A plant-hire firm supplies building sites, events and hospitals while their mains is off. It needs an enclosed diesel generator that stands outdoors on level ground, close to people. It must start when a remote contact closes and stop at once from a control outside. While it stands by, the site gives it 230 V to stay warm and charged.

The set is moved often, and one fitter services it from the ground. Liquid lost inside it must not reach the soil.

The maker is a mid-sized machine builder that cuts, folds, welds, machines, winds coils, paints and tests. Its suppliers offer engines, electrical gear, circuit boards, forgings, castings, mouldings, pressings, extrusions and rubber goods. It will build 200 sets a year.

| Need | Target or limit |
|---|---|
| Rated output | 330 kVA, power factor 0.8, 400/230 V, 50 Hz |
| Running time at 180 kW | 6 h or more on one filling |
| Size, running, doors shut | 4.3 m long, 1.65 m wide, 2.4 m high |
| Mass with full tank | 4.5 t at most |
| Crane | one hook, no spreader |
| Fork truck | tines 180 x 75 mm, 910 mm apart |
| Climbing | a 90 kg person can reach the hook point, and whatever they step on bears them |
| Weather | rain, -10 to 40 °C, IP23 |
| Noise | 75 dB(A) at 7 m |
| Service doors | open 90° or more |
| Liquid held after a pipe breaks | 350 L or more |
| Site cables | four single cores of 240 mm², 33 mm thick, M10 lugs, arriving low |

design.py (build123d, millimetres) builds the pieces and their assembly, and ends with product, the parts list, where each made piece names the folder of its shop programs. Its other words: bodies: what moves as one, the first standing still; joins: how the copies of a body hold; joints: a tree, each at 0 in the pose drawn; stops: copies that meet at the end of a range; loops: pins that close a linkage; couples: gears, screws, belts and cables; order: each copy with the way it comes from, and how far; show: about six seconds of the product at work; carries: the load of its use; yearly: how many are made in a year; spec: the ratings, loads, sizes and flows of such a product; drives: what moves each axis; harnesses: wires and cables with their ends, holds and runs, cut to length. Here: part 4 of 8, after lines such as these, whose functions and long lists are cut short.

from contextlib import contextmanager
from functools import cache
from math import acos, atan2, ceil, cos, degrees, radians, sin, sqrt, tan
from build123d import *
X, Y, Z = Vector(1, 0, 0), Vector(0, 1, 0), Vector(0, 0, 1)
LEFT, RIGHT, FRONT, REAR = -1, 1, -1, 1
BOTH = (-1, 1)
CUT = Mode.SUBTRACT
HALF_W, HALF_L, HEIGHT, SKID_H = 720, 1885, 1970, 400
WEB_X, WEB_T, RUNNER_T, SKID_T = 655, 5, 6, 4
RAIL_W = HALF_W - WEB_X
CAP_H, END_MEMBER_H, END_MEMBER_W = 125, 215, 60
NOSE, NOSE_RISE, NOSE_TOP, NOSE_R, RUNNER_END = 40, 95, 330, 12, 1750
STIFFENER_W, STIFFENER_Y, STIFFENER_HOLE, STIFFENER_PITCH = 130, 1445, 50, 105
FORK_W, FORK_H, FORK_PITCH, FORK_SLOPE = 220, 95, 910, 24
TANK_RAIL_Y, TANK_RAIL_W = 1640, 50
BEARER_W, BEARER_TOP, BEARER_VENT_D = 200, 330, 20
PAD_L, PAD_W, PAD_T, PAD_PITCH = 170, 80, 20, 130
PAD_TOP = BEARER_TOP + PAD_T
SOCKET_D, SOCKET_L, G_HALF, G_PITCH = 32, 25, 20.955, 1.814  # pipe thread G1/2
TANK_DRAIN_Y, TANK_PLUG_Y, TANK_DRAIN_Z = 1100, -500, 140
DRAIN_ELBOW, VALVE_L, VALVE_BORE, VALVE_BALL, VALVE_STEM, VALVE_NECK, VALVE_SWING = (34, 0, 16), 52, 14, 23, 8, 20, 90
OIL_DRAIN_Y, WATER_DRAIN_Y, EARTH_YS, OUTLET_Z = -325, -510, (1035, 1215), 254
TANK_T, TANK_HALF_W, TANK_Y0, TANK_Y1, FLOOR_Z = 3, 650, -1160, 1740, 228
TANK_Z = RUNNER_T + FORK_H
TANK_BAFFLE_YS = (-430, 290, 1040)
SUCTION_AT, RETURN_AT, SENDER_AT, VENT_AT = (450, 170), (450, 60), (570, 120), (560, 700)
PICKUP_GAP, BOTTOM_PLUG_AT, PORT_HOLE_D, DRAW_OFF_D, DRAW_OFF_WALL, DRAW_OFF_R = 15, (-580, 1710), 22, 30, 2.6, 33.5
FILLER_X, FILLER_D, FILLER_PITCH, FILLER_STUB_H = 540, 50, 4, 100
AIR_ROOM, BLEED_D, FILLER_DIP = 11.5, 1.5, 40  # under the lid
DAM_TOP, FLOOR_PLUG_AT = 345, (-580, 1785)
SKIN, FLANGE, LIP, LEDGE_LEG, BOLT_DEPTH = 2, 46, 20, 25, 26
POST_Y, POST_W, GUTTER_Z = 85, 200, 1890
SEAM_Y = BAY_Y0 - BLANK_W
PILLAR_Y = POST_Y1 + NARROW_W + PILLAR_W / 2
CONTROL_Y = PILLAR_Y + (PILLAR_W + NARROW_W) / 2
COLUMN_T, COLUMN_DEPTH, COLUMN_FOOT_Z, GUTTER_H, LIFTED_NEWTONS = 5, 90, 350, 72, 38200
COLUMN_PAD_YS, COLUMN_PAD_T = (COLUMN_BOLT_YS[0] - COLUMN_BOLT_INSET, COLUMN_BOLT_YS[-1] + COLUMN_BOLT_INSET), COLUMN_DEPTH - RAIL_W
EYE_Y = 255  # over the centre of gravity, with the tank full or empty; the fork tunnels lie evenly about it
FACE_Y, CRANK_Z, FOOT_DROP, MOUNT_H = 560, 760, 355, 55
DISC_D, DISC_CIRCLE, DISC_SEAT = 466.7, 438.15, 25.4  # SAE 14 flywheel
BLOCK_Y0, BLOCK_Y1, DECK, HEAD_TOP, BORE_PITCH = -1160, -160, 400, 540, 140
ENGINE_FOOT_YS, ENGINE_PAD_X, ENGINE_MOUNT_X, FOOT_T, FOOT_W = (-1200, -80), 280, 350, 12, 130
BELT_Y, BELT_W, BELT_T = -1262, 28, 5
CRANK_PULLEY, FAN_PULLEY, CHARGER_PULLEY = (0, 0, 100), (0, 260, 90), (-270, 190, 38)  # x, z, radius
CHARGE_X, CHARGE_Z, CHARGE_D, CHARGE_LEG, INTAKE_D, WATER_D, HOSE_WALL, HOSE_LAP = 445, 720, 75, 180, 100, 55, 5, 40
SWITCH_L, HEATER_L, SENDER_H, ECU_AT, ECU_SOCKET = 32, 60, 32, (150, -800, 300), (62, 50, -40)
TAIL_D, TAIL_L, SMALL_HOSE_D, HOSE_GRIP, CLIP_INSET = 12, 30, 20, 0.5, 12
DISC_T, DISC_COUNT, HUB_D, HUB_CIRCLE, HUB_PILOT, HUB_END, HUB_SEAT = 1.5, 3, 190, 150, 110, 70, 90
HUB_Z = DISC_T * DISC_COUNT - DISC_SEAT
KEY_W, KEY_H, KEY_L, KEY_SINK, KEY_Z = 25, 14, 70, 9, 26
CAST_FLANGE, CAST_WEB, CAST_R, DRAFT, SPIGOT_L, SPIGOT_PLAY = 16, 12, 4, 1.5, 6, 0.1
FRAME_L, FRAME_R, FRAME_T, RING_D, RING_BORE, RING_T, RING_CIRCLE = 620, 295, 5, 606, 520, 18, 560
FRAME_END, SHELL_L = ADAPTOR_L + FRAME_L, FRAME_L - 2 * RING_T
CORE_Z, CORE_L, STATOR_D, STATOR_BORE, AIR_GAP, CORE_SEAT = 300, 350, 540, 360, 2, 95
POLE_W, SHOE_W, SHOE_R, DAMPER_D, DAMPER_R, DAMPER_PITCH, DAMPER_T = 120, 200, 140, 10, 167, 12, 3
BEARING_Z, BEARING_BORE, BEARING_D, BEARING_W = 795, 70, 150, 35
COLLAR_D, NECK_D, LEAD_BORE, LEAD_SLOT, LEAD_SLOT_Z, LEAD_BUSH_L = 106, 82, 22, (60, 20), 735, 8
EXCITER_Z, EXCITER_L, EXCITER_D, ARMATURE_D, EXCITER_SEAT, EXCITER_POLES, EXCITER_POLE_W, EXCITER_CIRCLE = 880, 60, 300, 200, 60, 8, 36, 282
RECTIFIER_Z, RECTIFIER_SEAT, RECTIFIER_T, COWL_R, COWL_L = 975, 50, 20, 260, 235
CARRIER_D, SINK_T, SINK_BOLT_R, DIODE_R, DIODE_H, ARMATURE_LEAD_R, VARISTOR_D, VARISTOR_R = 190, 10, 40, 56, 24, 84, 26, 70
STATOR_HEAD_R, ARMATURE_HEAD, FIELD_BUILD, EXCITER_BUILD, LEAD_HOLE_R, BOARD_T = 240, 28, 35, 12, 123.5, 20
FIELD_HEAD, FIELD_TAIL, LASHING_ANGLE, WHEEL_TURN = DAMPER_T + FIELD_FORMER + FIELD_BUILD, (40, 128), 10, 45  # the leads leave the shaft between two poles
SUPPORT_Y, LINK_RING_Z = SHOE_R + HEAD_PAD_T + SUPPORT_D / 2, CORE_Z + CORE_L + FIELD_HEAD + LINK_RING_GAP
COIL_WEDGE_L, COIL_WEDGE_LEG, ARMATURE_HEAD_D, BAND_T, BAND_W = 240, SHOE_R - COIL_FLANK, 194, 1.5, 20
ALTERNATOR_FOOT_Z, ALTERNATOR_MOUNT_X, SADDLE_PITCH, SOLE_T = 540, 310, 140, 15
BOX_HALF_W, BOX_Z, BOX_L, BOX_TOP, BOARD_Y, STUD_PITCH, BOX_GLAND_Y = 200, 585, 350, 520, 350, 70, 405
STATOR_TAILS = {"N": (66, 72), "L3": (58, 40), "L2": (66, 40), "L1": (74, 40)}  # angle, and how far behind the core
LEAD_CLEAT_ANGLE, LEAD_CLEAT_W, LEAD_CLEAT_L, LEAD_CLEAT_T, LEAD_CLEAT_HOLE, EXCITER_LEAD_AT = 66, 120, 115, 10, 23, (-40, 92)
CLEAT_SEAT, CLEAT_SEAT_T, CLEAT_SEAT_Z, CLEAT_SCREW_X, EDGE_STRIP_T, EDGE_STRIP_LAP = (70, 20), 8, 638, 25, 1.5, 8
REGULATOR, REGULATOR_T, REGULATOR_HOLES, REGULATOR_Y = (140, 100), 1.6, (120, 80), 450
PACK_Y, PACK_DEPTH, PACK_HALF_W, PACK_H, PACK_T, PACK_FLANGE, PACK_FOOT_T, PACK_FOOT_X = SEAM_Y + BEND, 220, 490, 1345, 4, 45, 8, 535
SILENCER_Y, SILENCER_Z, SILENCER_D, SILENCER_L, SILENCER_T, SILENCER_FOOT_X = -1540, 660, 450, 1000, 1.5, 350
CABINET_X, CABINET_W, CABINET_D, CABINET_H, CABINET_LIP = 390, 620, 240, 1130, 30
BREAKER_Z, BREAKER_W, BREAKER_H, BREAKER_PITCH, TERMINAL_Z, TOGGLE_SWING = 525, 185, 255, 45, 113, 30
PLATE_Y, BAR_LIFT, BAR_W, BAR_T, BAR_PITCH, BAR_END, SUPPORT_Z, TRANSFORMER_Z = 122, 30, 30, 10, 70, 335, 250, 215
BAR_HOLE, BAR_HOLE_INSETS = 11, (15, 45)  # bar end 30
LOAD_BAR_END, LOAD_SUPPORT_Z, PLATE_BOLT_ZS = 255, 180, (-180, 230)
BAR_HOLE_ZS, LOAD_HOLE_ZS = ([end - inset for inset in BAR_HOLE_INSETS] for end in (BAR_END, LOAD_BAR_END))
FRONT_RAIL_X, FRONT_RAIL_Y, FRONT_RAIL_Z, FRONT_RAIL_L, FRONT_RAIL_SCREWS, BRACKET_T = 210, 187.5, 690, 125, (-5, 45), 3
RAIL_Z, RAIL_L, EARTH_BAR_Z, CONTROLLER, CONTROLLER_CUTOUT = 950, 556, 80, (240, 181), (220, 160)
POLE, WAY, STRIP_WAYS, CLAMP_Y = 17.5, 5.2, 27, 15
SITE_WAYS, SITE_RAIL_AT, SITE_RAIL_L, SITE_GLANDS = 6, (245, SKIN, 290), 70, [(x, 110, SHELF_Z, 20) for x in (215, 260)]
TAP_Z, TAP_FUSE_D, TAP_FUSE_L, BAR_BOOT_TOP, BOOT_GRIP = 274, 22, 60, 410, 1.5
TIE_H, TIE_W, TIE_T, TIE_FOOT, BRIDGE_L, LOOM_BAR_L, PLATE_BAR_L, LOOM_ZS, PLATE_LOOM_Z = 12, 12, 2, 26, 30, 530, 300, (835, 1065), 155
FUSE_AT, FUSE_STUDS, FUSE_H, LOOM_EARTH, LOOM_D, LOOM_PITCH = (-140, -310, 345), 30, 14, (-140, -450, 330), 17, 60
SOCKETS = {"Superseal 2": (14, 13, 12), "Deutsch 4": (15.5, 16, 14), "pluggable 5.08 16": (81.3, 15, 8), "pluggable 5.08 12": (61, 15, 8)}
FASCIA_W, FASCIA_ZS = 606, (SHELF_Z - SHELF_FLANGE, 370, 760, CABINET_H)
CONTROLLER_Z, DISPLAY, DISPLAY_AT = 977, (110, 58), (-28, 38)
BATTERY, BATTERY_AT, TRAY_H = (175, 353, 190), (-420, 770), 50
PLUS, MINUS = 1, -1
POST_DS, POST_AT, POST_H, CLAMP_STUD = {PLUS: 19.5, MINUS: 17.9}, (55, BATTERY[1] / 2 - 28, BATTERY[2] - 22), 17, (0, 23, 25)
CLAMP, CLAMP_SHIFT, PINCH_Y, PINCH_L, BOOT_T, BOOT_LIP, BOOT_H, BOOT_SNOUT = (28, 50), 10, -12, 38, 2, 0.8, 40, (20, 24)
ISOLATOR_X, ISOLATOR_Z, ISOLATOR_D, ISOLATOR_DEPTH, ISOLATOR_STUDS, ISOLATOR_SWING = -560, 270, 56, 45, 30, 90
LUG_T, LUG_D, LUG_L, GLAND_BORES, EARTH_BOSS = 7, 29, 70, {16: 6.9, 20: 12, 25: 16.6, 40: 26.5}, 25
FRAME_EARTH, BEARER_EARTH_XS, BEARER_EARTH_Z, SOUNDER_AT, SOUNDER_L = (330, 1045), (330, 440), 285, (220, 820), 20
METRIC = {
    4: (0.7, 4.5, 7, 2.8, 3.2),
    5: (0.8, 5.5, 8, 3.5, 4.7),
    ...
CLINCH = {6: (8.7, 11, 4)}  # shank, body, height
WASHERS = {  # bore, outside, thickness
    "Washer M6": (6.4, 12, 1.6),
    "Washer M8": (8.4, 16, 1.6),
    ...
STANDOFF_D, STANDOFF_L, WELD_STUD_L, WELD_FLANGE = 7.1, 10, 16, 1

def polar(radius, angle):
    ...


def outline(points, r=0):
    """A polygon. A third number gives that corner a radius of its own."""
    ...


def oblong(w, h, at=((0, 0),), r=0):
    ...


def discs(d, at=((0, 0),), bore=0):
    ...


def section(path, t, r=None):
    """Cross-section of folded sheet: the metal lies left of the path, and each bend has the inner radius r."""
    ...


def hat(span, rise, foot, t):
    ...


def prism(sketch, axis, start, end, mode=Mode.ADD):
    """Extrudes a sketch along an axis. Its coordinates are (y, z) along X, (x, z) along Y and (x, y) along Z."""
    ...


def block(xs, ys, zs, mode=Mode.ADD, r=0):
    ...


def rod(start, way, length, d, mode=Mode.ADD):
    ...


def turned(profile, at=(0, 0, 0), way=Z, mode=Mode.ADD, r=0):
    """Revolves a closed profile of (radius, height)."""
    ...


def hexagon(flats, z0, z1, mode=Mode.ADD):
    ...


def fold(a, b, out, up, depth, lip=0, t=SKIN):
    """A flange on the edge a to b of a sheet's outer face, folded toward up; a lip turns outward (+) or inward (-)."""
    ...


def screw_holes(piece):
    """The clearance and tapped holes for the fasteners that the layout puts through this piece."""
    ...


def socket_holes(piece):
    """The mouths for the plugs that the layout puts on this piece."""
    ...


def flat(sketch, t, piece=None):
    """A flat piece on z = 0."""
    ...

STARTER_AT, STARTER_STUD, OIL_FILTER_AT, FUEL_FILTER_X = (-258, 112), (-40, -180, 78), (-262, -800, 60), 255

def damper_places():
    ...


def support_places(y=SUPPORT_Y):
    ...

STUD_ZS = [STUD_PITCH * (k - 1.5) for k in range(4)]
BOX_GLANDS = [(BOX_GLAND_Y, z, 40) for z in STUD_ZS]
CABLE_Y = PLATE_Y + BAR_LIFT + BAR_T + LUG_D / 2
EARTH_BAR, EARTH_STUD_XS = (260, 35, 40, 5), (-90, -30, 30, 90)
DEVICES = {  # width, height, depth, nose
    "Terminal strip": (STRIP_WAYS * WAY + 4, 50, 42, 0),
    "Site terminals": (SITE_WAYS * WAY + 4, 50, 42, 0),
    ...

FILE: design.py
def make_rail_bracket():
    """On the breaker plate's flank: holds the miniature breakers forward, with their toggles through the fascia."""
    face = FRONT_RAIL_Y - PLATE_Y
    with BuildPart() as part:
        prism(section(((FRONT_RAIL_X + FRONT_RAIL_L / 2, face), (180 + SKIN, face), (180 + SKIN, -50)), BRACKET_T), Z, -35, 35)
        screw_holes("Rail bracket")
    return part.part


TOGGLE_Y = 100


def make_breaker():
    """Four-pole moulded-case breaker on y = 0, with a terminal pocket at both ends of each pole."""
    with BuildPart() as part:
        prism(oblong(BREAKER_W, BREAKER_H, r=4), Y, 0, 110)
        prism(oblong(140, 110, r=4), Y, 110, 124)
        pockets = [(BREAKER_PITCH * (k - 1.5), s * (TERMINAL_Z + 4)) for k in range(4) for s in BOTH]
        prism(oblong(BAR_W + 3, 40, pockets), Y, BAR_LIFT, 110, CUT)
        throw = (124 - TOGGLE_Y) * tan(radians(TOGGLE_SWING / 2)) + 6 / cos(radians(TOGGLE_SWING / 2))
        block((-12.1, 12.1), (TOGGLE_Y - 12, 124), (-throw, throw), CUT)
        rod((-13, TOGGLE_Y, 0), X, 26, 6)
        screw_holes("Breaker")
    return part.part


def make_breaker_toggle():
    with BuildPart() as part:
        rod((-12, 0, 0), X, 24, 20)
        block((-12, 12), (0, 52), (-6, 6))
        rod((-12, 0, 0), X, 24, 6.1, CUT)
    return part.part


def busbar(piece, pole, end=BAR_END):
    """30 x 10 copper, cranked from the breaker's pole pitch to that of the cable lugs."""
    x0, x1 = BREAKER_PITCH * pole + BAR_W / 2, BAR_PITCH * pole + BAR_W / 2
    crank = 160 - 15 * pole
    with BuildPart() as part:
        path = ((x0, TERMINAL_Z - 15), (x0, crank), (x1, crank + x1 - x0), (x1, end))
        prism(section(path, BAR_W, 3), Y, -BAR_T / 2, BAR_T / 2)
        prism(discs(BAR_HOLE, [(BAR_PITCH * pole, end - inset) for inset in BAR_HOLE_INSETS]), Y, -BAR_T, BAR_T, CUT)
        screw_holes(piece)
    return part.part


def make_inner_busbar():
    return busbar("Inner busbar", 0.5)


def make_outer_busbar():
    return busbar("Outer busbar", 1.5)


def make_inner_load_bar():
    return busbar("Inner load bar", 0.5, LOAD_BAR_END)


def make_outer_load_bar():
    return busbar("Outer load bar", 1.5, LOAD_BAR_END)


def make_busbar_support():
    return flat(oblong(330, 25), BAR_LIFT, "Busbar support")


def make_current_transformer():
    with BuildPart() as part:
        prism(oblong(60, 68, [(0, 34)], 5), Z, -15, 15)
        prism(oblong(BAR_W + 1, BAR_T + 1, [(0, BAR_LIFT + BAR_T / 2)]), Z, -15, 15, CUT)  # window for a bar 30 x 10
        screw_holes("Current transformer")
    return part.part


def make_earth_bar():
    with BuildPart() as part:
        prism(hat(*EARTH_BAR), Z, -BAR_W / 2, BAR_W / 2)
        screw_holes("Earth bar")
    return part.part


def fascia(piece, level, *windows):
    with BuildPart() as part:
        block((-FASCIA_W / 2, FASCIA_W / 2), (0, SKIN), (1, FASCIA_ZS[level + 1] - FASCIA_ZS[level] - 1))
        for w, h, x, z in windows:
            prism(oblong(w, h, [(x, z - FASCIA_ZS[level])], 1), Y, 0, SKIN, CUT)
        screw_holes(piece)
    return part.part


def make_terminal_shield():
    """Covers the outgoing bars and laps over the shelf's flange; its screws lie in the door's opening."""
    return fascia("Terminal shield", 0)


def make_breaker_fascia():
    return fascia("Breaker fascia", 1, (142, 112, 0, BREAKER_Z), (6 * POLE + 2, 46, FRONT_RAIL_X, FRONT_RAIL_Z))


def make_controller_fascia():
    return fascia("Controller fascia", 2, (*CONTROLLER_CUTOUT, 0, CONTROLLER_Z))


def make_controller():
    w, h = (size - 1 for size in CONTROLLER_CUTOUT)
    with BuildPart() as part:
        prism(oblong(*CONTROLLER, r=12), Y, 0, 8)
        prism(oblong(w, h, r=3), Y, -42, 0)
        for s in BOTH:  # fixing clips
            prism(outline([(s * w / 2, -SKIN), (s * (w / 2 + 1.1), -SKIN), (s * w / 2, -14)]), Z, -40, 40)
        prism(oblong(*DISPLAY, [DISPLAY_AT], 3), Y, 7, 8, CUT)
        prism(discs(22, [(38 * k, -58) for k in range(-2, 3)]), Y, 8, 10)
        prism(discs(13, [(72, 38), *[(72 + dx, 38 + dz) for dx, dz in ((20, 0), (-20, 0), (0, 20), (0, -20))]]), Y, 8, 10)
        socket_holes("Controller")
    return part.part


def make_controller_display():
    return flat(oblong(*DISPLAY, r=3), 1)


def din_rail(piece, length):
    """DIN rail, hat 35 x 7.5."""
    half = [(0, 13.5), (6.5, 13.5), (6.5, 17.5), (7.5, 17.5), (7.5, 12.5), (1, 12.5)]
    with BuildPart() as part:
        prism(outline([*half, *[(y, -z) for y, z in half[::-1]]]), X, -length / 2, length / 2)
        screw_holes(piece)
    return part.part


def make_device_rail():
    return din_rail("Device rail", RAIL_L)


def make_front_rail():
    return din_rail("Front rail", FRONT_RAIL_L)


def make_site_rail():
    return din_rail("Site rail", SITE_RAIL_L)


def rail_device(piece):
    """A unit with a DIN foot; y = 0 is the front of the rail's lips."""
    w, h, depth, nose = DEVICES[piece]
    with BuildPart() as part:
        block((-w / 2, w / 2), (-5, depth), (-h / 2, h / 2))
        if nose:
            block((-w / 2, w / 2), (depth, depth + nose), (-22.5, 22.5))
        foot = [(0, 17.6), (-1.1, 17.6), (-1.1, 16.5), (-5, 18)]
        prism(outline([*foot, *[(y, -z) for y, z in foot[::-1]]]), X, -w, w, CUT)
    return part.part


def gland(d):
    with BuildPart() as part:
        hexagon(d + 6, 0, 7)
        turned([(0, -12), (d / 2, -12), (d / 2, 3), (d / 2 + 2, 3), (d / 2 + 2, 24), (d / 2 - 2, 32), (0, 32)])
        Hole(GLAND_BORES[d] / 2)
    return part.part


def plugged_gland(d):
    """Shut by its sealing plug until the site's cable is drawn in."""
    with BuildPart() as part:
        add(gland(d))
        rod((0, 0, 15), Z, 20, GLAND_BORES[d])
    return part.part


def gland_nut(d):
    with BuildPart() as part:
        hexagon(d + 6, 0, 6)
        Hole(d / 2)
    return part.part


def battery_post(pole):
    """Battery post + or -, taper 1 in 9."""
    return [(0, 0), (POST_DS[pole] / 2, 0), ((POST_DS[pole] - POST_H / 9) / 2, POST_H), (0, POST_H)]


def make_battery():
    w, length, h = BATTERY
    with BuildPart() as part:
        prism(oblong(w, length, r=8), Z, 0, h)
        for pole in POST_DS:
            block((20, w / 2), (pole * (length / 2 - 60), pole * length / 2), (POST_AT[2], h), CUT)
            turned(battery_post(pole), (POST_AT[0], pole * POST_AT[1], POST_AT[2]))
    return part.part

def post_clamp(piece, pole):
    with BuildPart() as part:
        prism(oblong(*CLAMP, [(0, CLAMP_SHIFT)], 8), Z, 1, POST_H)
        rod(CLAMP_STUD, -Z, 10, 20)
        rod((-PINCH_L / 2, PINCH_Y, 9), X, PINCH_L, 6)  # pinch bolt across the slit
        turned(battery_post(pole), mode=CUT)
        screw_holes(piece)
    return part.part


def make_plus_clamp():
    return post_clamp("Plus clamp", PLUS)


def make_minus_clamp():
    return post_clamp("Minus clamp", MINUS)


def post_boot(turn):
    """A soft cover whose lip snaps under a post clamp. Its snout, open below, lies over the cable, which leaves straight on or to one side."""
    (w, length), (bore, reach), middle = CLAMP, BOOT_SNOUT, [(0, CLAMP_SHIFT)]
    snout = Pos(CLAMP_STUD[:2]) * Rot(0, 0, turn)
    with BuildPart() as part:
        for wall, foot, mode in ((BOOT_T, 0, Mode.ADD), (0, 1, CUT)):
            prism(oblong(w + 2 * wall, length + 2 * wall, middle, 8 + wall), Z, foot, BOOT_H + wall, mode)
            prism(oblong(PINCH_L + 2 + 2 * wall, 8 + 2 * wall, [(0, PINCH_Y)], 2 + wall), Z, 0, POST_H + wall, mode)
            prism(snout * oblong(bore + 2 * wall, reach, [(0, reach / 2)]), Z, POST_H, BOOT_H + wall, mode)
        prism(oblong(w - 2 * BOOT_LIP, length - 2 * BOOT_LIP, middle, 8), Z, 0, 1, CUT)
    return part.part


def make_isolator_bracket():
    with BuildPart() as part:
        prism(section(((0, ISOLATOR_Z + 50), (0, 0), (60, 0)), SKID_T), Y, -50, 50)
        rod((0, 0, ISOLATOR_Z), X, SKID_T, ISOLATOR_D + 1, CUT)
        screw_holes("Isolator bracket")
    return part.part


def make_isolator():
    with BuildPart() as part:
        prism(oblong(76, 76, r=8), Z, 0, 4)
        rod((0, 0, 16), -Z, ISOLATOR_DEPTH + 16, ISOLATOR_D)
        prism(discs(10, [(0, s * ISOLATOR_STUDS / 2) for s in BOTH]), Z, -ISOLATOR_DEPTH - 20, -ISOLATOR_DEPTH)
        turned([(0, 0), (9.1, 0), (9.1, 6), (7.1, 6), (7.1, 16), (0, 16)], mode=CUT)
        block((-3, 16), (-3, 16), (0, 6), CUT)  # the quarter in which the key's nose swings
        screw_holes("Isolator")
    return part.part


def make_isolator_key():
    with BuildPart() as part:
        turned([(0, 0), (9, 0), (9, 5.9), (7, 5.9), (7, 20), (0, 20)])
        block((0, 15), (-3, 3), (0, 5.9))
        block((-14, 40), (-6, 6), (17, 40), r=3)
    return part.part


def cable_lug(stud):
    """Tubular lug as crimped on 240 mm2: its palm lies on z = 0 and its barrel points along x."""
    with BuildPart() as part:
        prism(oblong(48, 36, [(8, 0)], 6), Z, 0, LUG_T)
        rod((22, 0, LUG_D / 2 + 0.1), X, LUG_L - 22, LUG_D)
        Hole({10: 10.5, 12: 13}[stud] / 2)
    return part.part


def make_stud_lug():
    return cable_lug(12)


def make_bar_lug():
    return cable_lug(10)


def make_bar_boot():
    """Slid down a power cable over its lug, the bar's end and their bolts; about the breaker's foot, on the bar's line."""
    barrel, shoulder = (0, CABLE_Y - PLATE_Y), BAR_HOLE_ZS[0] + LUG_L - 12
    with BuildPart() as part:
        for wall, mode in ((BOOT_T, Mode.ADD), (0, CUT)):
            prism(oblong(38 + 2 * wall, 52 + 2 * wall, [(0, BAR_LIFT + 14)], 3 + wall), Z, TRANSFORMER_Z + 17, shoulder + wall, mode)
            prism(discs(LUG_D - BOOT_GRIP + 2 * wall, [barrel]), Z, shoulder, BAR_BOOT_TOP, mode)
        block((-BAR_W, BAR_W), (0, BAR_LIFT + 1), (0, SUPPORT_Z + 13), CUT)  # trimmed round the support and the fuse holder
        rod((0, BAR_LIFT, TAP_Z), Y, TAP_FUSE_L, TAP_FUSE_D + 1, CUT)
    return part.part


def make_tap_fuse():
    """Screws into a bar, so that no wire lies ahead of its fuse. The cap holds the cartridge."""
    with BuildPart() as part:
        r = TAP_FUSE_D / 2
        turned([(0, -8), (3, -8), (3, 0), (r, 0), (r, TAP_FUSE_L - 10), (r - 2, TAP_FUSE_L - 10), (r - 2, TAP_FUSE_L, 2), (0, TAP_FUSE_L)])
        prism(oblong(TAP_FUSE_D, 4, [(0, s * 11.5) for s in BOTH]), Z, TAP_FUSE_L - 24, TAP_FUSE_L - 10, CUT)  # flats for a spanner of 19
    return part.part


def make_sounder():
    with BuildPart() as part:
        turned([(0, -SOUNDER_L), (11, -SOUNDER_L), (11, 0), (21, 0), (21, SOUNDER_L + 4, 3), (0, SOUNDER_L + 4)])  # 22 mm device
        prism(discs(4, [(0, 0), *(polar(10, 60 * k) for k in range(6))]), Z, SOUNDER_L - 4, SOUNDER_L + 4, CUT)
    return part.part


def make_sounder_nut():
    return gland_nut(22)


def tie_bar(span):
    """A strip with two spot welds in each foot. The loom lies on it, and the ties pass under it."""
    with BuildPart() as part:
        prism(hat(span, TIE_H - TIE_T, TIE_FOOT, TIE_T), Y, -TIE_W / 2, TIE_W / 2)
    return part.part


def make_tie_bridge():
    return tie_bar(BRIDGE_L)


def make_loom_bar():
    return tie_bar(LOOM_BAR_L)


def make_plate_loom_bar():
    return tie_bar(PLATE_BAR_L)


def make_tie_mount():
    with BuildPart() as part:
        block((-10, 10), (-TIE_W / 2, TIE_W / 2), (0, TIE_H))
        block((-5, 5), (-TIE_W, TIE_W), (TIE_H - 6, TIE_H - 2.5), CUT)
        rod((0, 0, 0), -Z, 8, 6)
    return part.part


def make_feed_fuse():
    with BuildPart() as part:
        prism(oblong(90, 26, r=6), Z, 0, 5)
        prism(oblong(50, 26, r=3), Z, 5, FUSE_H)
        prism(oblong(14, 12), Z, FUSE_H, FUSE_H + 7)
        prism(discs(5, [(s * FUSE_STUDS / 2, 0) for s in BOTH]), Z, FUSE_H, FUSE_H + 12)  # strip fuse 30
        screw_holes("Feed fuse")
    return part.part


def make_battery_tray():
    x, y = BATTERY[0] + 7, BATTERY[1] / 2 + 6
    with BuildPart() as part:
        block((6 - x, x - 6), (6 - y, y - 6), (0, 3))
        for s in BOTH:
            fold((s * x, 6 - y, 0), (s * x, y - 6, 0), X * s, Z, TRAY_H - 3, 36, 3)
            fold((6 - x, s * y, 0), (x - 6, s * y, 0), Y * s, Z, 30, t=3)
    return part.part


def make_battery_divider():
    return flat(oblong(30, BATTERY[1] - 50), 3)


def make_battery_strap():
    half, top = BATTERY[0] + 5, BATTERY[2] + 3 - TRAY_H
    with BuildPart() as part:
        prism(section(((-half - 38, 0), (-half, 0), (-half, top), (half, top), (half, 0), (half + 38, 0)), 3), Y, -20, 20)
        screw_holes("Battery strap")
    return part.part


# ---------------------------------------------------------------- standard parts
def hex_bolt(d, length):
    with BuildPart() as part:
        rod((0, 0, 0), -Z, length, d)
        hexagon(METRIC[d][2], 0, METRIC[d][3])
    return part.part


def button_screw(d, length):
    r, h = {5: 4.75, 6: 5.25}[d], 0.55 * d
    with BuildPart() as part:
        turned([(0, -length), (d / 2, -length), (d / 2, 0), (r, 0), (r, 0.2 * h), (0.8 * r, 0.65 * h), (0.45 * r, h), (0, h)])
        hexagon(d - 2, 0.4 * h, h, CUT)
    return part.part


def cap_screw(d, length):
    with BuildPart() as part:
        rod((0, 0, 0), -Z, length, d)
        rod((0, 0, 0), Z, d, 1.5 * d + 1)
        hexagon(d - 1, d / 2, d, CUT)
    return part.part


def nut(d):
    with BuildPart() as part:
        hexagon(METRIC[d][2], 0, METRIC[d][4])
        Hole(d / 2)
    return part.part


def washer(piece):
    bore, outside, t = WASHERS[piece]
    return flat(discs(outside, bore=bore), t)


def weld_stud(d):
    with BuildPart() as part:
        rod((0, 0, 0), Z, WELD_STUD_L, d)
        rod((0, 0, 0), Z, WELD_FLANGE, {6: 7.5, 8: 9}[d])
    return part.part


def clinch_nut(d):
    shank, body, h = CLINCH[d]
    with BuildPart() as part:
        turned([(d / 2, -0.9), (shank / 2, -0.9), (shank / 2, 0), (body / 2, 0), (body / 2, h), (d / 2, h)])
    return part.part


def rivet(d, grip):
    head = [(d / 2, 0), (0.875 * d, 0), (0.7 * d, 0.35 * d), (0.35 * d, 0.55 * d), (0, 0.6 * d)]
    with BuildPart() as part:
        turned([*[(r, -grip - z) for r, z in head[::-1]], *head])
    return part.part


def make_standoff():
    return flat(discs(STANDOFF_D, bore=4), STANDOFF_L)


# ---------------------------------------------------------------- layout
# Each module sets down its copies, fastenings and joints in the order in which it is assembled.
PLACES, HOLES, MOUTHS, ROUTES, BAYS, BODIES = {}, {}, {}, {}, {}, {"frame": []}
TERMINALS, PINS, GRIPS = {}, {}, {}
JOINS, JOINTS, STOPS, LOOPS = [], [], [], []
BENCHES = [[]]  # the order of assembly, then that of each group being built aside
WORLD = Pos(0, 0, 0)
OUTWARD, INWARD, TURNED = Rot(90, 0, 0), Rot(-90, 0, 0), Rot(0, 0, 180)  # z toward -y, z toward +y, half a turn
ENGINE = Pos(0, FACE_Y, CRANK_Z)
ALTERNATOR = ENGINE * OUTWARD * Rot(0, 180, 0)
PACK = Pos(0, PACK_Y, PAD_TOP)
CABINET = Pos(CABINET_X, CONTROL_Y, SKID_H) * Rot(0, 0, -90)


def side_wall(side, y, z=SKID_H):
    return Pos(side * HALF_W, y, z) * Rot(0, 0, 90 * side)


def end_wall(end, x=0, z=SKID_H):
    return Pos(x, end * HALF_L, z) * Rot(0, 0, 90 + 90 * end)


def point(frame, at=(0, 0, 0)):
    return (frame * Pos(Vector(at))).position


def heading(frame, way):
    return point(frame, way) - frame.position


def numbers(vector):
    return tuple(round(value, 6) + 0.0 for value in vector)


def spots(frame, points, axis):
    """Places at these points of a frame, with z along the axis."""
    return [frame * Plane(origin=at, z_dir=axis).location for at in points]


def circle(frame, d, count, start, z, axis=Z):
    return spots(frame, [(*polar(d / 2, start + 360 / count * k), z) for k in range(count)], axis)


def latest(piece):
    return f"{piece}-{len(PLACES[piece])}"


def new_copy(piece, place, body=None, **joins):
    """joins: weld=, glue=, press= and so on, each with the copy or copies that this one is joined to."""
    PLACES.setdefault(piece, []).append(place)
    name = latest(piece)
    if body:
        BODIES.setdefault(body, []).append(name)
    for kind, others in joins.items():
        JOINS.extend([name, other, kind] for other in ([others] if isinstance(others, str) else others))
    return name


def step(names, way=None, travel=0, **how):
    BENCHES[-1].append({"put": list(names), **({"from": numbers(way), "travel": travel} if travel else {}), **how})


def put(piece, place, way=Z, travel=0, body=None, **joins):
    """One copy and its step; way is the side it comes from, in the piece's own frame."""
    name = new_copy(piece, place, body, **joins)
    step([name], heading(place, way), travel)
    return name


def lay(piece, place, how, body=None, **joins):
    """A copy that is wound, threaded or opened into its place."""
    name = new_copy(piece, place, body, **joins)
    step([name], in_place=how)
    return name


@contextmanager
def group(name, way=None, travel=0, **how):
    BENCHES.append([])
    yield
    steps = BENCHES.pop()
    BENCHES[-1].append({"group": name, "steps": steps})
    step(["@" + name], way, travel, **how)


def seen_from(name, place):
    """A copy's piece, and a place in that piece's coordinates."""
    piece, _, number = name.rpartition("-")
    return piece, PLACES[piece][int(number) - 1].inverse() * place


def drill(name, spot, start, end, d, pitch=0):
    """Notes a hole under a spot, from the depth start to the depth end."""
    piece, local = seen_from(name, spot)
    HOLES.setdefault(piece, set()).add((numbers(point(local, -Z * start)), numbers(heading(local, -Z)), end - start, d, pitch))


def fit(piece, places, travel, body=None, via=None, **joins):
    """Small parts that go in along their own axis: one step for all that come from the same side. via: the move that leads on out of a hollow."""
    sides = {}
    for place in places:
        sides.setdefault(numbers(heading(place, Z)), []).append(new_copy(piece, place, body, **joins))
    for way, names in sides.items():
        if via is None:
            step(names, way, travel)
        else:
            step(names, path=[numbers(Vector(way) * travel), numbers(via)])
    return sum(sides.values(), [])


def screws(piece, places, grip, through=(), into=None, nuts=False, body=None, via=None):
    """Screws with their heads at these places, through copies that are grip thick, into a tapped copy, nuts or clinch nuts."""
    d, length = map(int, piece.rpartition("M")[2].split("x"))
    pitch, clearance = METRIC[d][:2]
    for spot in places:
        for name in through:
            drill(name, spot, -1, grip + 1, clearance)
        if into:
            drill(into, spot, grip, length + 2 * pitch, d, pitch)
    fit(piece, places, length + 1, body, via)
    if nuts:
        fit(f"Nut M{d}", [spot * Pos(0, 0, -grip) * Rot(180, 0, 0) for spot in places], length - grip + 1, body, via)


def washers(piece, places, travel=20, body=None):
    """Returns the places on top of them."""
    fit(piece, places, travel, body)
    return [place * Pos(0, 0, WASHERS[piece][2]) for place in places]


def clinch_nuts(d, places, grip, sheet, body=None, via=None):
    """Pressed into the back of a sheet, for the screws that will have their heads at these places."""
    for spot in places:
        drill(sheet, spot, grip - SKIN - 1, grip + 1, CLINCH[d][0])
    fit(f"Clinch nut M{d}", [spot * Pos(0, 0, -grip) * Rot(180, 0, 0) for spot in places], 5, body, via, press=sheet)


def rivets(d, grip, places, through=(), body=None):
    for spot in places:
        for name in through:
            drill(name, spot, 0, grip, d + 0.1)
    fit(f"Rivet {d}x{grip}", places, grip + d, body)


def terminal(name, on, by, place, out):
    """Where a cable ends: z of the place is the stud's axis, and out is the way the cable leaves."""
    TERMINALS[name] = {"on": on, "by": by, "at": numbers(place.position), "out": numbers(out), "row": numbers(heading(place, Z))}


def terminal_bolt(name, d, place, out, into=None, via=None):
    piece = f"Hex bolt M{d}x{2 * d}"
    screws(piece, [place], 0, into=into, via=via)
    terminal(name, latest(piece), f"ring M{d}", place, out)


def terminal_nut(name, d, place, out, stud, body=None):
    """The cable leaves from a flat of the nut."""
    axis = heading(place, Z)
    put(f"Nut M{d}", Plane(origin=place.position, x_dir=out.cross(axis), z_dir=axis).location, Z, 22, body)
    terminal(name, stud, f"ring M{d}", place, out)


def wire_end(name, on, by, frame, at, out, row=X, nets="", pitch=0):
    """Where wires end on a unit or a winding. nets: those of its pins along the row; pitch: if each pin has a clamp of its own."""
    TERMINALS[name] = {"on": on, "by": by, "at": numbers(point(frame, at)), "out": numbers(heading(frame, out)), "row": numbers(heading(frame, row))}
    PINS[name] = nets.split()
    if pitch:
        count = len(PINS[name])
        TERMINALS[name]["pins"] = {str(k + 1): numbers(point(frame, Vector(at) + row * pitch * (k - (count - 1) / 2))) for k in range(count)}
    if by in SOCKETS:
        piece, local = seen_from(on, frame)
        MOUTHS.setdefault(piece, []).append((numbers(point(local, at)), numbers(heading(local, out)), numbers(heading(local, row)), SOCKETS[by]))


def tie(name, on, place, d):
    """A tie round a bundle of the diameter d, which lies along x on the bar or mount at this place."""
    GRIPS[name] = {"tie": on, "at": numbers(point(place, Z * (TIE_H + d / 2))), "along": numbers(heading(place, X))}


def anchor(name, piece, on, frame, at, up, along, d):
    """A welded bridge or a screwed mount, with its tie."""
    place = frame * Plane(origin=at, x_dir=along, z_dir=up).location
    if piece == "Tie mount":
        drill(on, place, 0, 10, 6, 1)
    tie(name, put(piece, place, Z, 30, weld=() if piece == "Tie mount" else on), place, d)


def lug(name, piece, at, axis, out):
    place = Plane(origin=at, x_dir=out, z_dir=axis).location
    terminal(name, put(piece, place, Z, 150), "ferrule", place * Pos(LUG_L, 0, LUG_D / 2), out)


def glands(names, frame, holes, axis, t, via=None, gland_via=None):
    for name, (*at, d) in zip(names, holes):
        (place,) = spots(frame, [tuple(at)], axis)
        GRIPS[name] = {"by": fit(f"Gland M{d}", [place], 15, via=gland_via)[0], "at": numbers(point(place, Z * 10)), "along": numbers(heading(place, Z))}
        fit(f"Gland nut M{d}", [place * Pos(0, 0, -t) * Rot(180, 0, 0)], 50 if via is None else 25, via=via)


def clip_place(end, toward):
    return Plane(origin=end + (toward - end).normalized() * CLIP_INSET, z_dir=toward - end).location


def clamp_hose(name, end, toward, spigot):
    JOINS.append([name, spigot, "clamp"])
    lay("Charge clamp", clip_place(end, toward), "opened", clamp=name)


def run_hose(piece, route, radius, bore, spigots, d=None, via=None):
    """A clip is slipped over each spigot, and the hose pushed on through it."""
    route, d = [Vector(at) for at in route], d or bore + 2 * HOSE_WALL
    ROUTES[piece] = (route, radius, d, bore)
    clips = fit(f"Hose clip {d}", [clip_place(*route[:2])], HOSE_LAP, via=via) + fit(f"Hose clip {d}", [clip_place(route[-1], route[-2])], HOSE_LAP)
    lay(piece, Pos(route[0]), "threaded", clamp=[*spigots, *clips])


def pad_bolts(pad, grip, through, length=20, via=None):
    place = PLACES["Tapped pad"][int(pad.rpartition("-")[2]) - 1]
    screws(f"Hex bolt M12x{length}", spots(place, [(0, s * PAD_PITCH / 2, grip) for s in BOTH], Z), grip, [through], via=via)


CONDUCTORS = ("N", "L3", "L2", "L1")  # from the rear
BEARERS = {  # y, and x of the two pads
    "silencer": (SILENCER_Y, SILENCER_FOOT_X),
    "radiator": (PACK_Y + PACK_DEPTH / 2, PACK_FOOT_X),
    "engine front": (FACE_Y + ENGINE_FOOT_YS[0], ENGINE_MOUNT_X),
    "engine rear": (FACE_Y + ENGINE_FOOT_YS[1], ENGINE_MOUNT_X),
    "alternator": (FACE_Y + ALTERNATOR_FOOT_Z, ALTERNATOR_MOUNT_X),
}
SIDE_NAME, END_NAME = {LEFT: "Left", RIGHT: "Right"}, {FRONT: "Front", REAR: "Rear"}
SOCKET_TOP, OUTLET_X = FLOOR_Z + SOCKET_L, WEB_X - 8
BATTERY_TRAY, ISOLATOR_BRACKET = Pos(*BATTERY_AT, FLOOR_Z), Pos(ISOLATOR_X, BEARERS["engine rear"][0], BEARER_TOP)
STRAP_STUDS = [BATTERY_TRAY * Pos(s * (BATTERY[0] + 30), 0, TRAY_H) for s in BOTH]
STARTER = ENGINE * Pos(STARTER_AT[0], BLOCK_Y1, STARTER_AT[1])
CHARGER = ENGINE * Pos(CHARGER_PULLEY[0], BELT_Y + 26, CHARGER_PULLEY[1])
LEAD_SPOKE = ALTERNATOR * Pos(0, 0, FRAME_END) * Rot(0, 0, 67.5)
LEAD_CLEAT = ALTERNATOR * Rot(0, 0, LEAD_CLEAT_ANGLE) * Plane(origin=(FRAME_R, 0, CLEAT_SEAT_Z), x_dir=Y, z_dir=X).location


def lay_out_drain_valve(port):
    """It lies along the web, inside the skid's outline, and is shut."""
    middle = port * Pos(DRAIN_ELBOW) * Pos(VALVE_L / 2, 0, 0) * Rot(0, 0, 90)
    with group("tank drain", -X, 100):
        put("Drain elbow", port)
        unit = [new_copy("Drain valve", middle * OUTWARD * Pos(0, 0, -VALVE_L / 2)), new_copy("Drain valve ball", middle, "drain valve ball")]
        step(unit, Y, 50)
    joint = {"name": "drain valve", "type": "hinge", "on": "frame", "moves": "drain valve ball", "at": middle.position, "axis": -X}
    JOINTS.append({**joint, "range": [0, VALVE_SWING], "holds_by": unit})
    STOPS.extend({"joint": "drain valve", "at": angle, "between": unit} for angle in (0, VALVE_SWING))


def lay_out_skid():
    """Returns the tapped pads by what they carry and their side."""
    pads, webs = {}, []
    lid_ports = [Pos(*at, SOCKET_TOP) for at in (SUCTION_AT, RETURN_AT, SENDER_AT, VENT_AT)]
    drains = spots(WORLD, [(TANK_T - TANK_HALF_W - SOCKET_L, y, TANK_DRAIN_Z) for y in (TANK_DRAIN_Y, TANK_PLUG_Y)], -X)
    drains += spots(WORLD, [(*BOTTOM_PLUG_AT, TANK_Z - SOCKET_L)], -Z)  # under the floor, to empty the tank
    floor_drain = spots(WORLD, [(*FLOOR_PLUG_AT, FLOOR_Z - TANK_T - SOCKET_L)], -Z)  # behind the tank, to empty the bund
    outlets = spots(WORLD, [(OUTLET_X + SOCKET_L, y, OUTLET_Z) for y in (OIL_DRAIN_Y, WATER_DRAIN_Y)], X)

    def sockets(ports, wall):
        return [put("Weld socket", port * Pos(0, 0, -SOCKET_L), Z, 250, weld=wall) for port in ports]

    with group("skid"):
        with group("tank"):  # welded all round and tested for leaks before the rails hide its seams
            trough = put("Tank trough", Pos(0, 0, TANK_Z))
            drain_sockets = sockets(drains, trough)
            put("Draw-off bend", Pos(TANK_T - TANK_HALF_W, TANK_DRAIN_Y, TANK_DRAIN_Z - DRAW_OFF_R) * Rot(0, 0, -90), Z, 200, weld=drain_sockets[0])
            for y in TANK_BAFFLE_YS:
                put("Tank baffle", Pos(0, y, TANK_Z + TANK_T), Z, 200, weld=trough)
            ends = [put("Tank end", Pos(0, y, TANK_Z + TANK_T), Z, 200, weld=trough) for y in (TANK_Y0 + 8, TANK_Y1 - 8)]
            lid = put("Tank lid", Pos(0, 0, FLOOR_Z), Z, 100, weld=[trough, *ends])
            put("Filler stub", Pos(FILLER_X, PILLAR_Y, FLOOR_Z - TANK_T - FILLER_DIP), Z, 300, weld=lid)
            sockets(lid_ports + floor_drain, lid)
        tunnels = [put("Fork tunnel", Pos(0, EYE_Y + s * FORK_PITCH / 2, RUNNER_T), -Z, 100, weld=trough) for s in BOTH]
        rear_member = put("End member", end_wall(REAR, 0, SKID_H - END_MEMBER_H), -Y, 100, weld=lid)
        for side in BOTH:
            with group(f"{SIDE_NAME[side]} rail", X * side, 200):
                seams = [*tunnels, lid, rear_member, *(drain_sockets[:2] if side == LEFT else ())]
                web = put(f"{SIDE_NAME[side]} web", Pos(side * (WEB_X + WEB_T / 2), 0, 0), weld=seams)
                x = side * (WEB_X + RAIL_W / 2)
                runner = put("Runner", Pos(x, 0, 0), -Z, 50, weld=[web, *tunnels])
                for end in BOTH:
                    put("Nose strap", Pos(x, end * RUNNER_END, 0) * Rot(0, 0, 90 - 90 * end), Y, 200, weld=[web, runner])
                cap = put(f"{SIDE_NAME[side]} cap", Pos(side * HALF_W, 0, SKID_H) * Rot(0, 0, 90 - 90 * side), X, 100, weld=[web, rear_member])
                for y in (-STIFFENER_Y, POST_Y, STIFFENER_Y):
                    put("Stiffener", side_wall(side, y, RUNNER_T), -Y, 100, weld=[web, runner, cap])
            webs.append(web)
        put("Tank rail", Pos(0, TANK_RAIL_Y, RUNNER_T), -Z, 120, weld=[trough, *webs])
        front_member = put("End member", end_wall(FRONT, 0, SKID_H - END_MEMBER_H), Z, 300, weld=[*webs, "Left cap-1", "Right cap-1"])
        step([new_copy("Front floor", Pos(0, SKID_T - HALF_L, FLOOR_Z), weld=[*webs, front_member, lid])], path=[(0, 0, 10), (0, 80, 0), (0, 0, 300)])
        put("Floor dam", Pos(0, PACK_Y + TANK_T, FLOOR_Z) * OUTWARD, Y, 300, weld=[*webs, lid])
        sockets(outlets, webs[1])
        earths = spots(WORLD, [(WEB_X + WEB_T, y, OUTLET_Z) for y in EARTH_YS], X)
        fit("Earth boss", earths, 100, weld=webs[1])
        bearers = {}
        for load, (y, x) in BEARERS.items():
            bearers[load] = put("Bearer", Pos(0, y, FLOOR_Z), Z, 300, weld=[*webs, "Front floor-1" if y < SEAM_Y else lid])
            for side in BOTH:
                pads[load, side] = put("Tapped pad", Pos(side * x, y, PAD_TOP), Z, 200, weld=bearers[load])
        bonds = spots(WORLD, [(x, BEARERS["alternator"][0] - BEARER_W / 2, BEARER_EARTH_Z) for x in BEARER_EARTH_XS], -Y)
        fit("Earth boss", bonds, 100, weld=bearers["alternator"])
        put("Isolator bracket", ISOLATOR_BRACKET, Z, 100, weld=bearers["engine rear"])
        for side, web in zip(BOTH, webs):
            put("Column pad", side_wall(side, sum(COLUMN_PAD_YS) / 2, COLUMN_FOOT_Z) * Pos(0, COLUMN_DEPTH, 0) * INWARD * Rot(0, 0, 90), Z, 100, weld=web)
        put("Plinth", CABINET * Pos(0, CABINET_D / 2, FLOOR_Z - SKID_H), Z, 300, weld=[lid, bearers["alternator"]])
        battery_tray = put("Battery tray", BATTERY_TRAY, Z, 300, weld=lid)
        put("Battery divider", BATTERY_TRAY * Pos(1.5, 0, 18) * Rot(0, -90, 0), X, 300, weld=battery_tray)
        fit("Weld stud M8", STRAP_STUDS, 200, weld=battery_tray)
        for k in range(2):
            anchor(f"skid {k + 1}", "Skid bridge", webs[1], WORLD, (WEB_X, 860 - 290 * k, 370), -X, Y, 6)
        anchor("skid 3", "Skid bridge", bearers["engine rear"], WORLD, (SENDER_AT[0], 430, BEARER_TOP), Z, Y, 6)
    for piece, port in zip(("Dip tube", "Hose tail", "Level sender", "Tank vent"), lid_ports):
        put(piece, port, Z, 350)
    put("Drain plug", drains[1], Z, 100)
    fit("Drain plug", drains[2:], 15, via=Y * 300)
    fit("Drain plug", floor_drain, 50, via=Y * 300)
    lay_out_drain_valve(Plane(origin=drains[0].position, x_dir=Y, z_dir=-X).location)
    wire_end("level sender", "Level sender-1", "Superseal 2", lid_ports[2], Z * SENDER_H, Z, X, "FUEL COMMON")
    for port in outlets:
        put("Drain plug", port, Z, 100)
        put("Hose tail", port * Pos(0, 0, -SOCKET_L) * Rot(180, 0, 0), Z, 30)
    screws("Hex bolt M10x20", [place * Pos(0, 0, EARTH_BOSS) for place in earths], 0)
    for name, place in zip(("skid at alternator", "skid at cabinet"), bonds):
        terminal_bolt(name, 10, place * Pos(0, 0, EARTH_BOSS), Z)
    return pads


def wind_poles(kind, middle, count, half, core, end_faces, tail, body=None):
    """tail: where a coil's wire ends, on each side of its pole."""
    poles = [middle * Rot(0, 0, 360 / count * k) for k in range(count)]
    for turn, face in zip((180, 0), end_faces):
        fit(f"{kind} former", [pole * Rot(0, turn, 0) * Pos(0, 0, half) for pole in poles], 30, body, glue=face)
    for k, pole in enumerate(poles, 1):
        coil = lay(f"{kind} coil", pole, "wound", body, glue=core)
        for s, end in zip(BOTH, ("out", "in")):
            wire_end(f"{kind} coil {k} {end}", coil, "solder", pole, (s * tail[0], *tail[1:]), (Z * tail[2]).normalized())


def lay_out_pole_wheel(shaft):
    def at(z):
        return ALTERNATOR * Rot(0, 0, WHEEL_TURN) * Pos(0, 0, z)

    core = put("Rotor core", at(CORE_Z), body="crank", press=shaft)
    plates = [put("Damper plate", at(z), way, 50, "crank") for z, way in ((CORE_Z - DAMPER_T, -Z), (CORE_Z + CORE_L, Z))]
    fit("Damper bar", spots(at(CORE_Z - 2 * DAMPER_T), damper_places(), Z), CORE_L + 20, "crank", solder=plates)  # brazed by torch
    middle = at(CORE_Z + CORE_L / 2)
    wind_poles("Field", middle, 4, CORE_L / 2 + DAMPER_T, core, plates, (*FIELD_TAIL, CORE_L / 2 + FIELD_HEAD), "crank")
    fit("Coil wedge", [middle * Pos(0, 0, COIL_WEDGE_L / 2) * Rot(180, 0, 90 * k) for k in range(4)], CORE_L, "crank", glue=core)
    for k, pole in enumerate(PLACES["Field coil"], 1):
        for s in BOTH:
            put("Head pad", pole * Pos(0, SHOE_R, s * (CORE_L + DAMPER_T + FIELD_HEAD) / 2) * INWARD, -Y * s, 60, "crank", glue=f"Field coil-{k}")
    bars = fit("Support bar", spots(at(CORE_Z - FIELD_HEAD), support_places(), Z), CORE_L + 2 * FIELD_HEAD + 10, "crank", glue=core)
    put("Link ring", at(LINK_RING_Z), Z, 50, "crank", glue=bars)


def lay_out_rotor():
    def at(z):
        return ALTERNATOR * Pos(0, 0, z)

    shaft = put("Rotor shaft", ALTERNATOR, body="crank")
    with group("pole wheel", Y, 850):
        lay_out_pole_wheel(shaft)
    put("Hub key", ALTERNATOR * Pos(0, HUB_SEAT / 2 - KEY_SINK, KEY_Z), Y, 200, "crank")
    with group("hub", -Y, 250):
        hub = put("Coupling hub", ALTERNATOR, body="crank", press=shaft)
        fan = put("Rotor fan", at(HUB_END), Z, 50, "crank")
        screws("Hex bolt M8x25", circle(ALTERNATOR, 128, 6, 0, HUB_END + 10), 10, [fan], hub, body="crank")
    pack = [put("Drive disc", at(HUB_Z - DISC_T * (k + 1)), -Z, 50, "crank") for k in range(DISC_COUNT)]
    ring = put("Disc clamp ring", at(-DISC_SEAT - 6), -Z, 50, "crank")
    screws("Hex bolt M16x35", circle(ALTERNATOR, HUB_CIRCLE, 8, 22.5, -DISC_SEAT - 6, -Z), 6 + DISC_T * DISC_COUNT, [ring, *pack], hub, body="crank")
    fit("Lead bush", [at(LEAD_SLOT_Z - (LEAD_SLOT[0] - LEAD_SLOT[1]) / 2) * Pos(0, NECK_D / 2 - LEAD_BUSH_L, 0) * INWARD], 30, "crank", Y * 350, glue=shaft)
    put("Bearing cap", at(FRAME_END - SPIGOT_L), Z, 250)
    step([new_copy("Bearing inner ring", at(BEARING_Z), "crank", press=shaft), new_copy("Bearing outer ring", at(BEARING_Z))], Y, 250)
    lay("Circlip", at(BEARING_Z + BEARING_W), "opened", "crank", snap=shaft)
    return pack


def lay_out_rectifier(frame):
    """Each phase of the armature has a lead to one diode of each plate.

    A field lead's lug is screwed straight onto its tinned plate under a conical washer, with no laminate in the joint.
    The plates' own bolts carry no field current; their conical washers follow the carrier as it warms.
    """
    carrier, top = put("Rectifier carrier", frame, body="crank", press="Rotor shaft-1"), RECTIFIER_T + SINK_T
    varistor = put("Varistor", frame * Pos(VARISTOR_R, 0, -6), -Z, 20, "crank", glue=carrier)
    plain, cone = (WASHERS[piece][2] for piece in ("Washer M6", "Conical washer M6"))
    for s, pole, diode in ((PLUS, "plus", "Diode"), (MINUS, "minus", "Reverse diode")):
        half = frame * Rot(0, 0, 90 - 90 * s)
        plate = put("Rectifier plate", half * Pos(0, 0, RECTIFIER_T), Z, 50, "crank")
        seats = spots(frame, [polar(SINK_BOLT_R, s * angle) for angle in (150, 30)], -Z)
        for seat in seats:
            drill(carrier, seat, 0, RECTIFIER_T, METRIC[6][1])
            drill(plate, seat * Pos(0, 0, -top) * Rot(180, 0, 0), 0, SINK_T, 6, 1)
        screws("Hex bolt M6x35", washers("Conical washer M6", washers("Washer M6", seats, body="crank"), body="crank"), cone + plain + RECTIFIER_T, body="crank")
        terminal(f"{pole} bolt", latest("Hex bolt M6x35"), "ring M6", PLACES["Hex bolt M6x35"][-1], heading(frame, polar(1, s * 25)))
        wire_end(f"varistor {pole}", varistor, "lead", frame, (VARISTOR_R, s * VARISTOR_D / 2, -3), Y * s)
        post = half * Rot(0, 0, 120) * Pos(DIODE_R, 0, top)
        drill(plate, post, 0, SINK_T, 6, 1)
        drill(carrier, post, SINK_T, top, METRIC[6][1])
        screws("Hex bolt M6x12", washers("Conical washer M6", [post], body="crank"), cone, body="crank")
        terminal(f"{pole} plate", latest("Hex bolt M6x12"), "ring M6", post, heading(post, -X))
        for phase, angle in zip("UVW", (30, 90, 150)):
            ray = half * Rot(0, 0, angle)
            drill(plate, ray * Pos(DIODE_R, 0, top), 0, SINK_T, 6, 1)
            drill(carrier, ray * Pos(ARMATURE_LEAD_R, 0, RECTIFIER_T), 0, RECTIFIER_T, 8)
            wire_end(f"{pole} diode {phase}", put(diode, ray * Pos(DIODE_R, 0, top), Z, 40, "crank"), "solder", ray, (DIODE_R + 2, 0, top + DIODE_H - 4), X, Y)
            wire_end(f"{pole} tail {phase}", "Armature winding-1", "solder", ray, (ARMATURE_LEAD_R, 0, EXCITER_Z + EXCITER_L + ARMATURE_HEAD - RECTIFIER_Z), Z)


def lay_out_lead_cleat(shell, seat):
    lay("Edge strip", ALTERNATOR, "opened", glue=shell)
    place = LEAD_CLEAT * Pos(0, 0, CLEAT_SEAT_T)
    cleat = new_copy("Lead cleat", place)
    step([cleat], path=[(0, 0, 120), (40, 0, 0), (0, 0, 200)])
    screws("Hex bolt M6x16", spots(place, [(s * CLEAT_SCREW_X, 0, LEAD_CLEAT_T) for s in BOTH], Z), LEAD_CLEAT_T, [cleat], seat)
    for name, (angle, z) in STATOR_TAILS.items():
        hole = place * Pos(round(STATOR_D / 2 * sin(radians(angle - LEAD_CLEAT_ANGLE))), CORE_Z + CORE_L + z - CLEAT_SEAT_Z, LEAD_CLEAT_T)
        drill(cleat, hole, 0, LEAD_CLEAT_T, LEAD_CLEAT_HOLE)
        GRIPS[f"cleat {name}"] = {"by": cleat, "at": numbers(point(hole, -Z * LEAD_CLEAT_T / 2)), "along": numbers(heading(place, Z))}
    drill(cleat, place * Pos(*EXCITER_LEAD_AT, LEAD_CLEAT_T), 0, LEAD_CLEAT_T, 12)

def lay_out_terminals(box, wall):
    """The regulator and the four studs. On each stud the lugs of the stator's lead and of the power cable lie face to face."""
    regulator = box * Pos(BOX_HALF_W - STANDOFF_L, REGULATOR_Y, 0) * Rot(0, -90, 0)
    corners = spots(regulator, [(a * REGULATOR_HOLES[0] / 2, b * REGULATOR_HOLES[1] / 2, 0) for a in BOTH for b in BOTH], Z)
    for spot in corners:
        drill(wall, spot, 0, STANDOFF_L, STANDOFF_D)
    fit("Standoff", [spot * Pos(0, 0, -STANDOFF_L) for spot in corners], 15, press=wall)
    board = put("Regulator board", regulator, Z, 50)
    screws("Cap screw M4x8", [spot * Pos(0, 0, REGULATOR_T) for spot in corners], REGULATOR_T, [board], via=X * 45)
    for name, reference, nets in (("regulator supply", "J1", "L1 - N"), ("regulator output", "J2", "F- - F+")):
        TERMINALS[name], PINS[name] = {"board": board, "ref": reference}, nets.split()
    glands([f"box {name}" for name in CONDUCTORS[::-1]], box, [(-BOX_HALF_W, y, z, d) for y, z, d in BOX_GLANDS], -X, SKIN)
    with group("terminal board", Z, 250):
        board = put("Terminal board", box * Pos(0, BOARD_Y, 0) * INWARD)
        screws("Hex bolt M12x80", washers("Large washer M12", spots(box, [(0, BOARD_Y, z) for z in STUD_ZS[::-1]], -Y)), BOARD_T + 3, [board])
        seats = washers("Large washer M12", spots(box, [(0, BOARD_Y + BOARD_T, z) for z in STUD_ZS[::-1]], Y), 60)
        fit("Nut M12", seats, 60)
    heads = washers("Washer M8", spots(box, [(a * 25, BOARD_Y + BOARD_T, b * (BOX_L / 2 - 23)) for a in BOTH for b in BOTH], Y))
    screws("Hex bolt M8x35", heads, WASHERS["Washer M8"][2] + BOARD_T + 3, [board, "Board bracket-1", "Board bracket-2"], nuts=True, via=X * 100)
    seats = [seat * Pos(0, 0, METRIC[12][4]) for seat in seats]
    for (name, (angle, z)), seat in zip(STATOR_TAILS.items(), seats):
        wire_end(f"stator {name}", "Stator winding-1", "weld", ALTERNATOR * Rot(0, 0, angle), (STATOR_HEAD_R, 0, CORE_Z + CORE_L + z), X, Z)
        lug(f"lead {name}", "Stud lug", seat.position, Z, -X)
        lug(f"stud {name}", "Stud lug", seat.position + Z * LUG_T, Z, X)
    seats = washers("Conical washer M12", [seat * Pos(0, 0, 2 * LUG_T) for seat in seats], 35)
    fit("Nut M12", seats, 30)
    for k in (0, 3):
        terminal_nut(f"supply {CONDUCTORS[k]}", 12, seats[k] * Pos(0, 0, METRIC[12][4]), Vector(polar(1, 225)), f"Hex bolt M12x80-{k + 1}")


def box_lid_screws(side):
    return spots(ALTERNATOR, [(side * (BOX_HALF_W - 16), BOX_TOP + SKIN, BOX_Z + s * 130) for s in BOTH], Y)
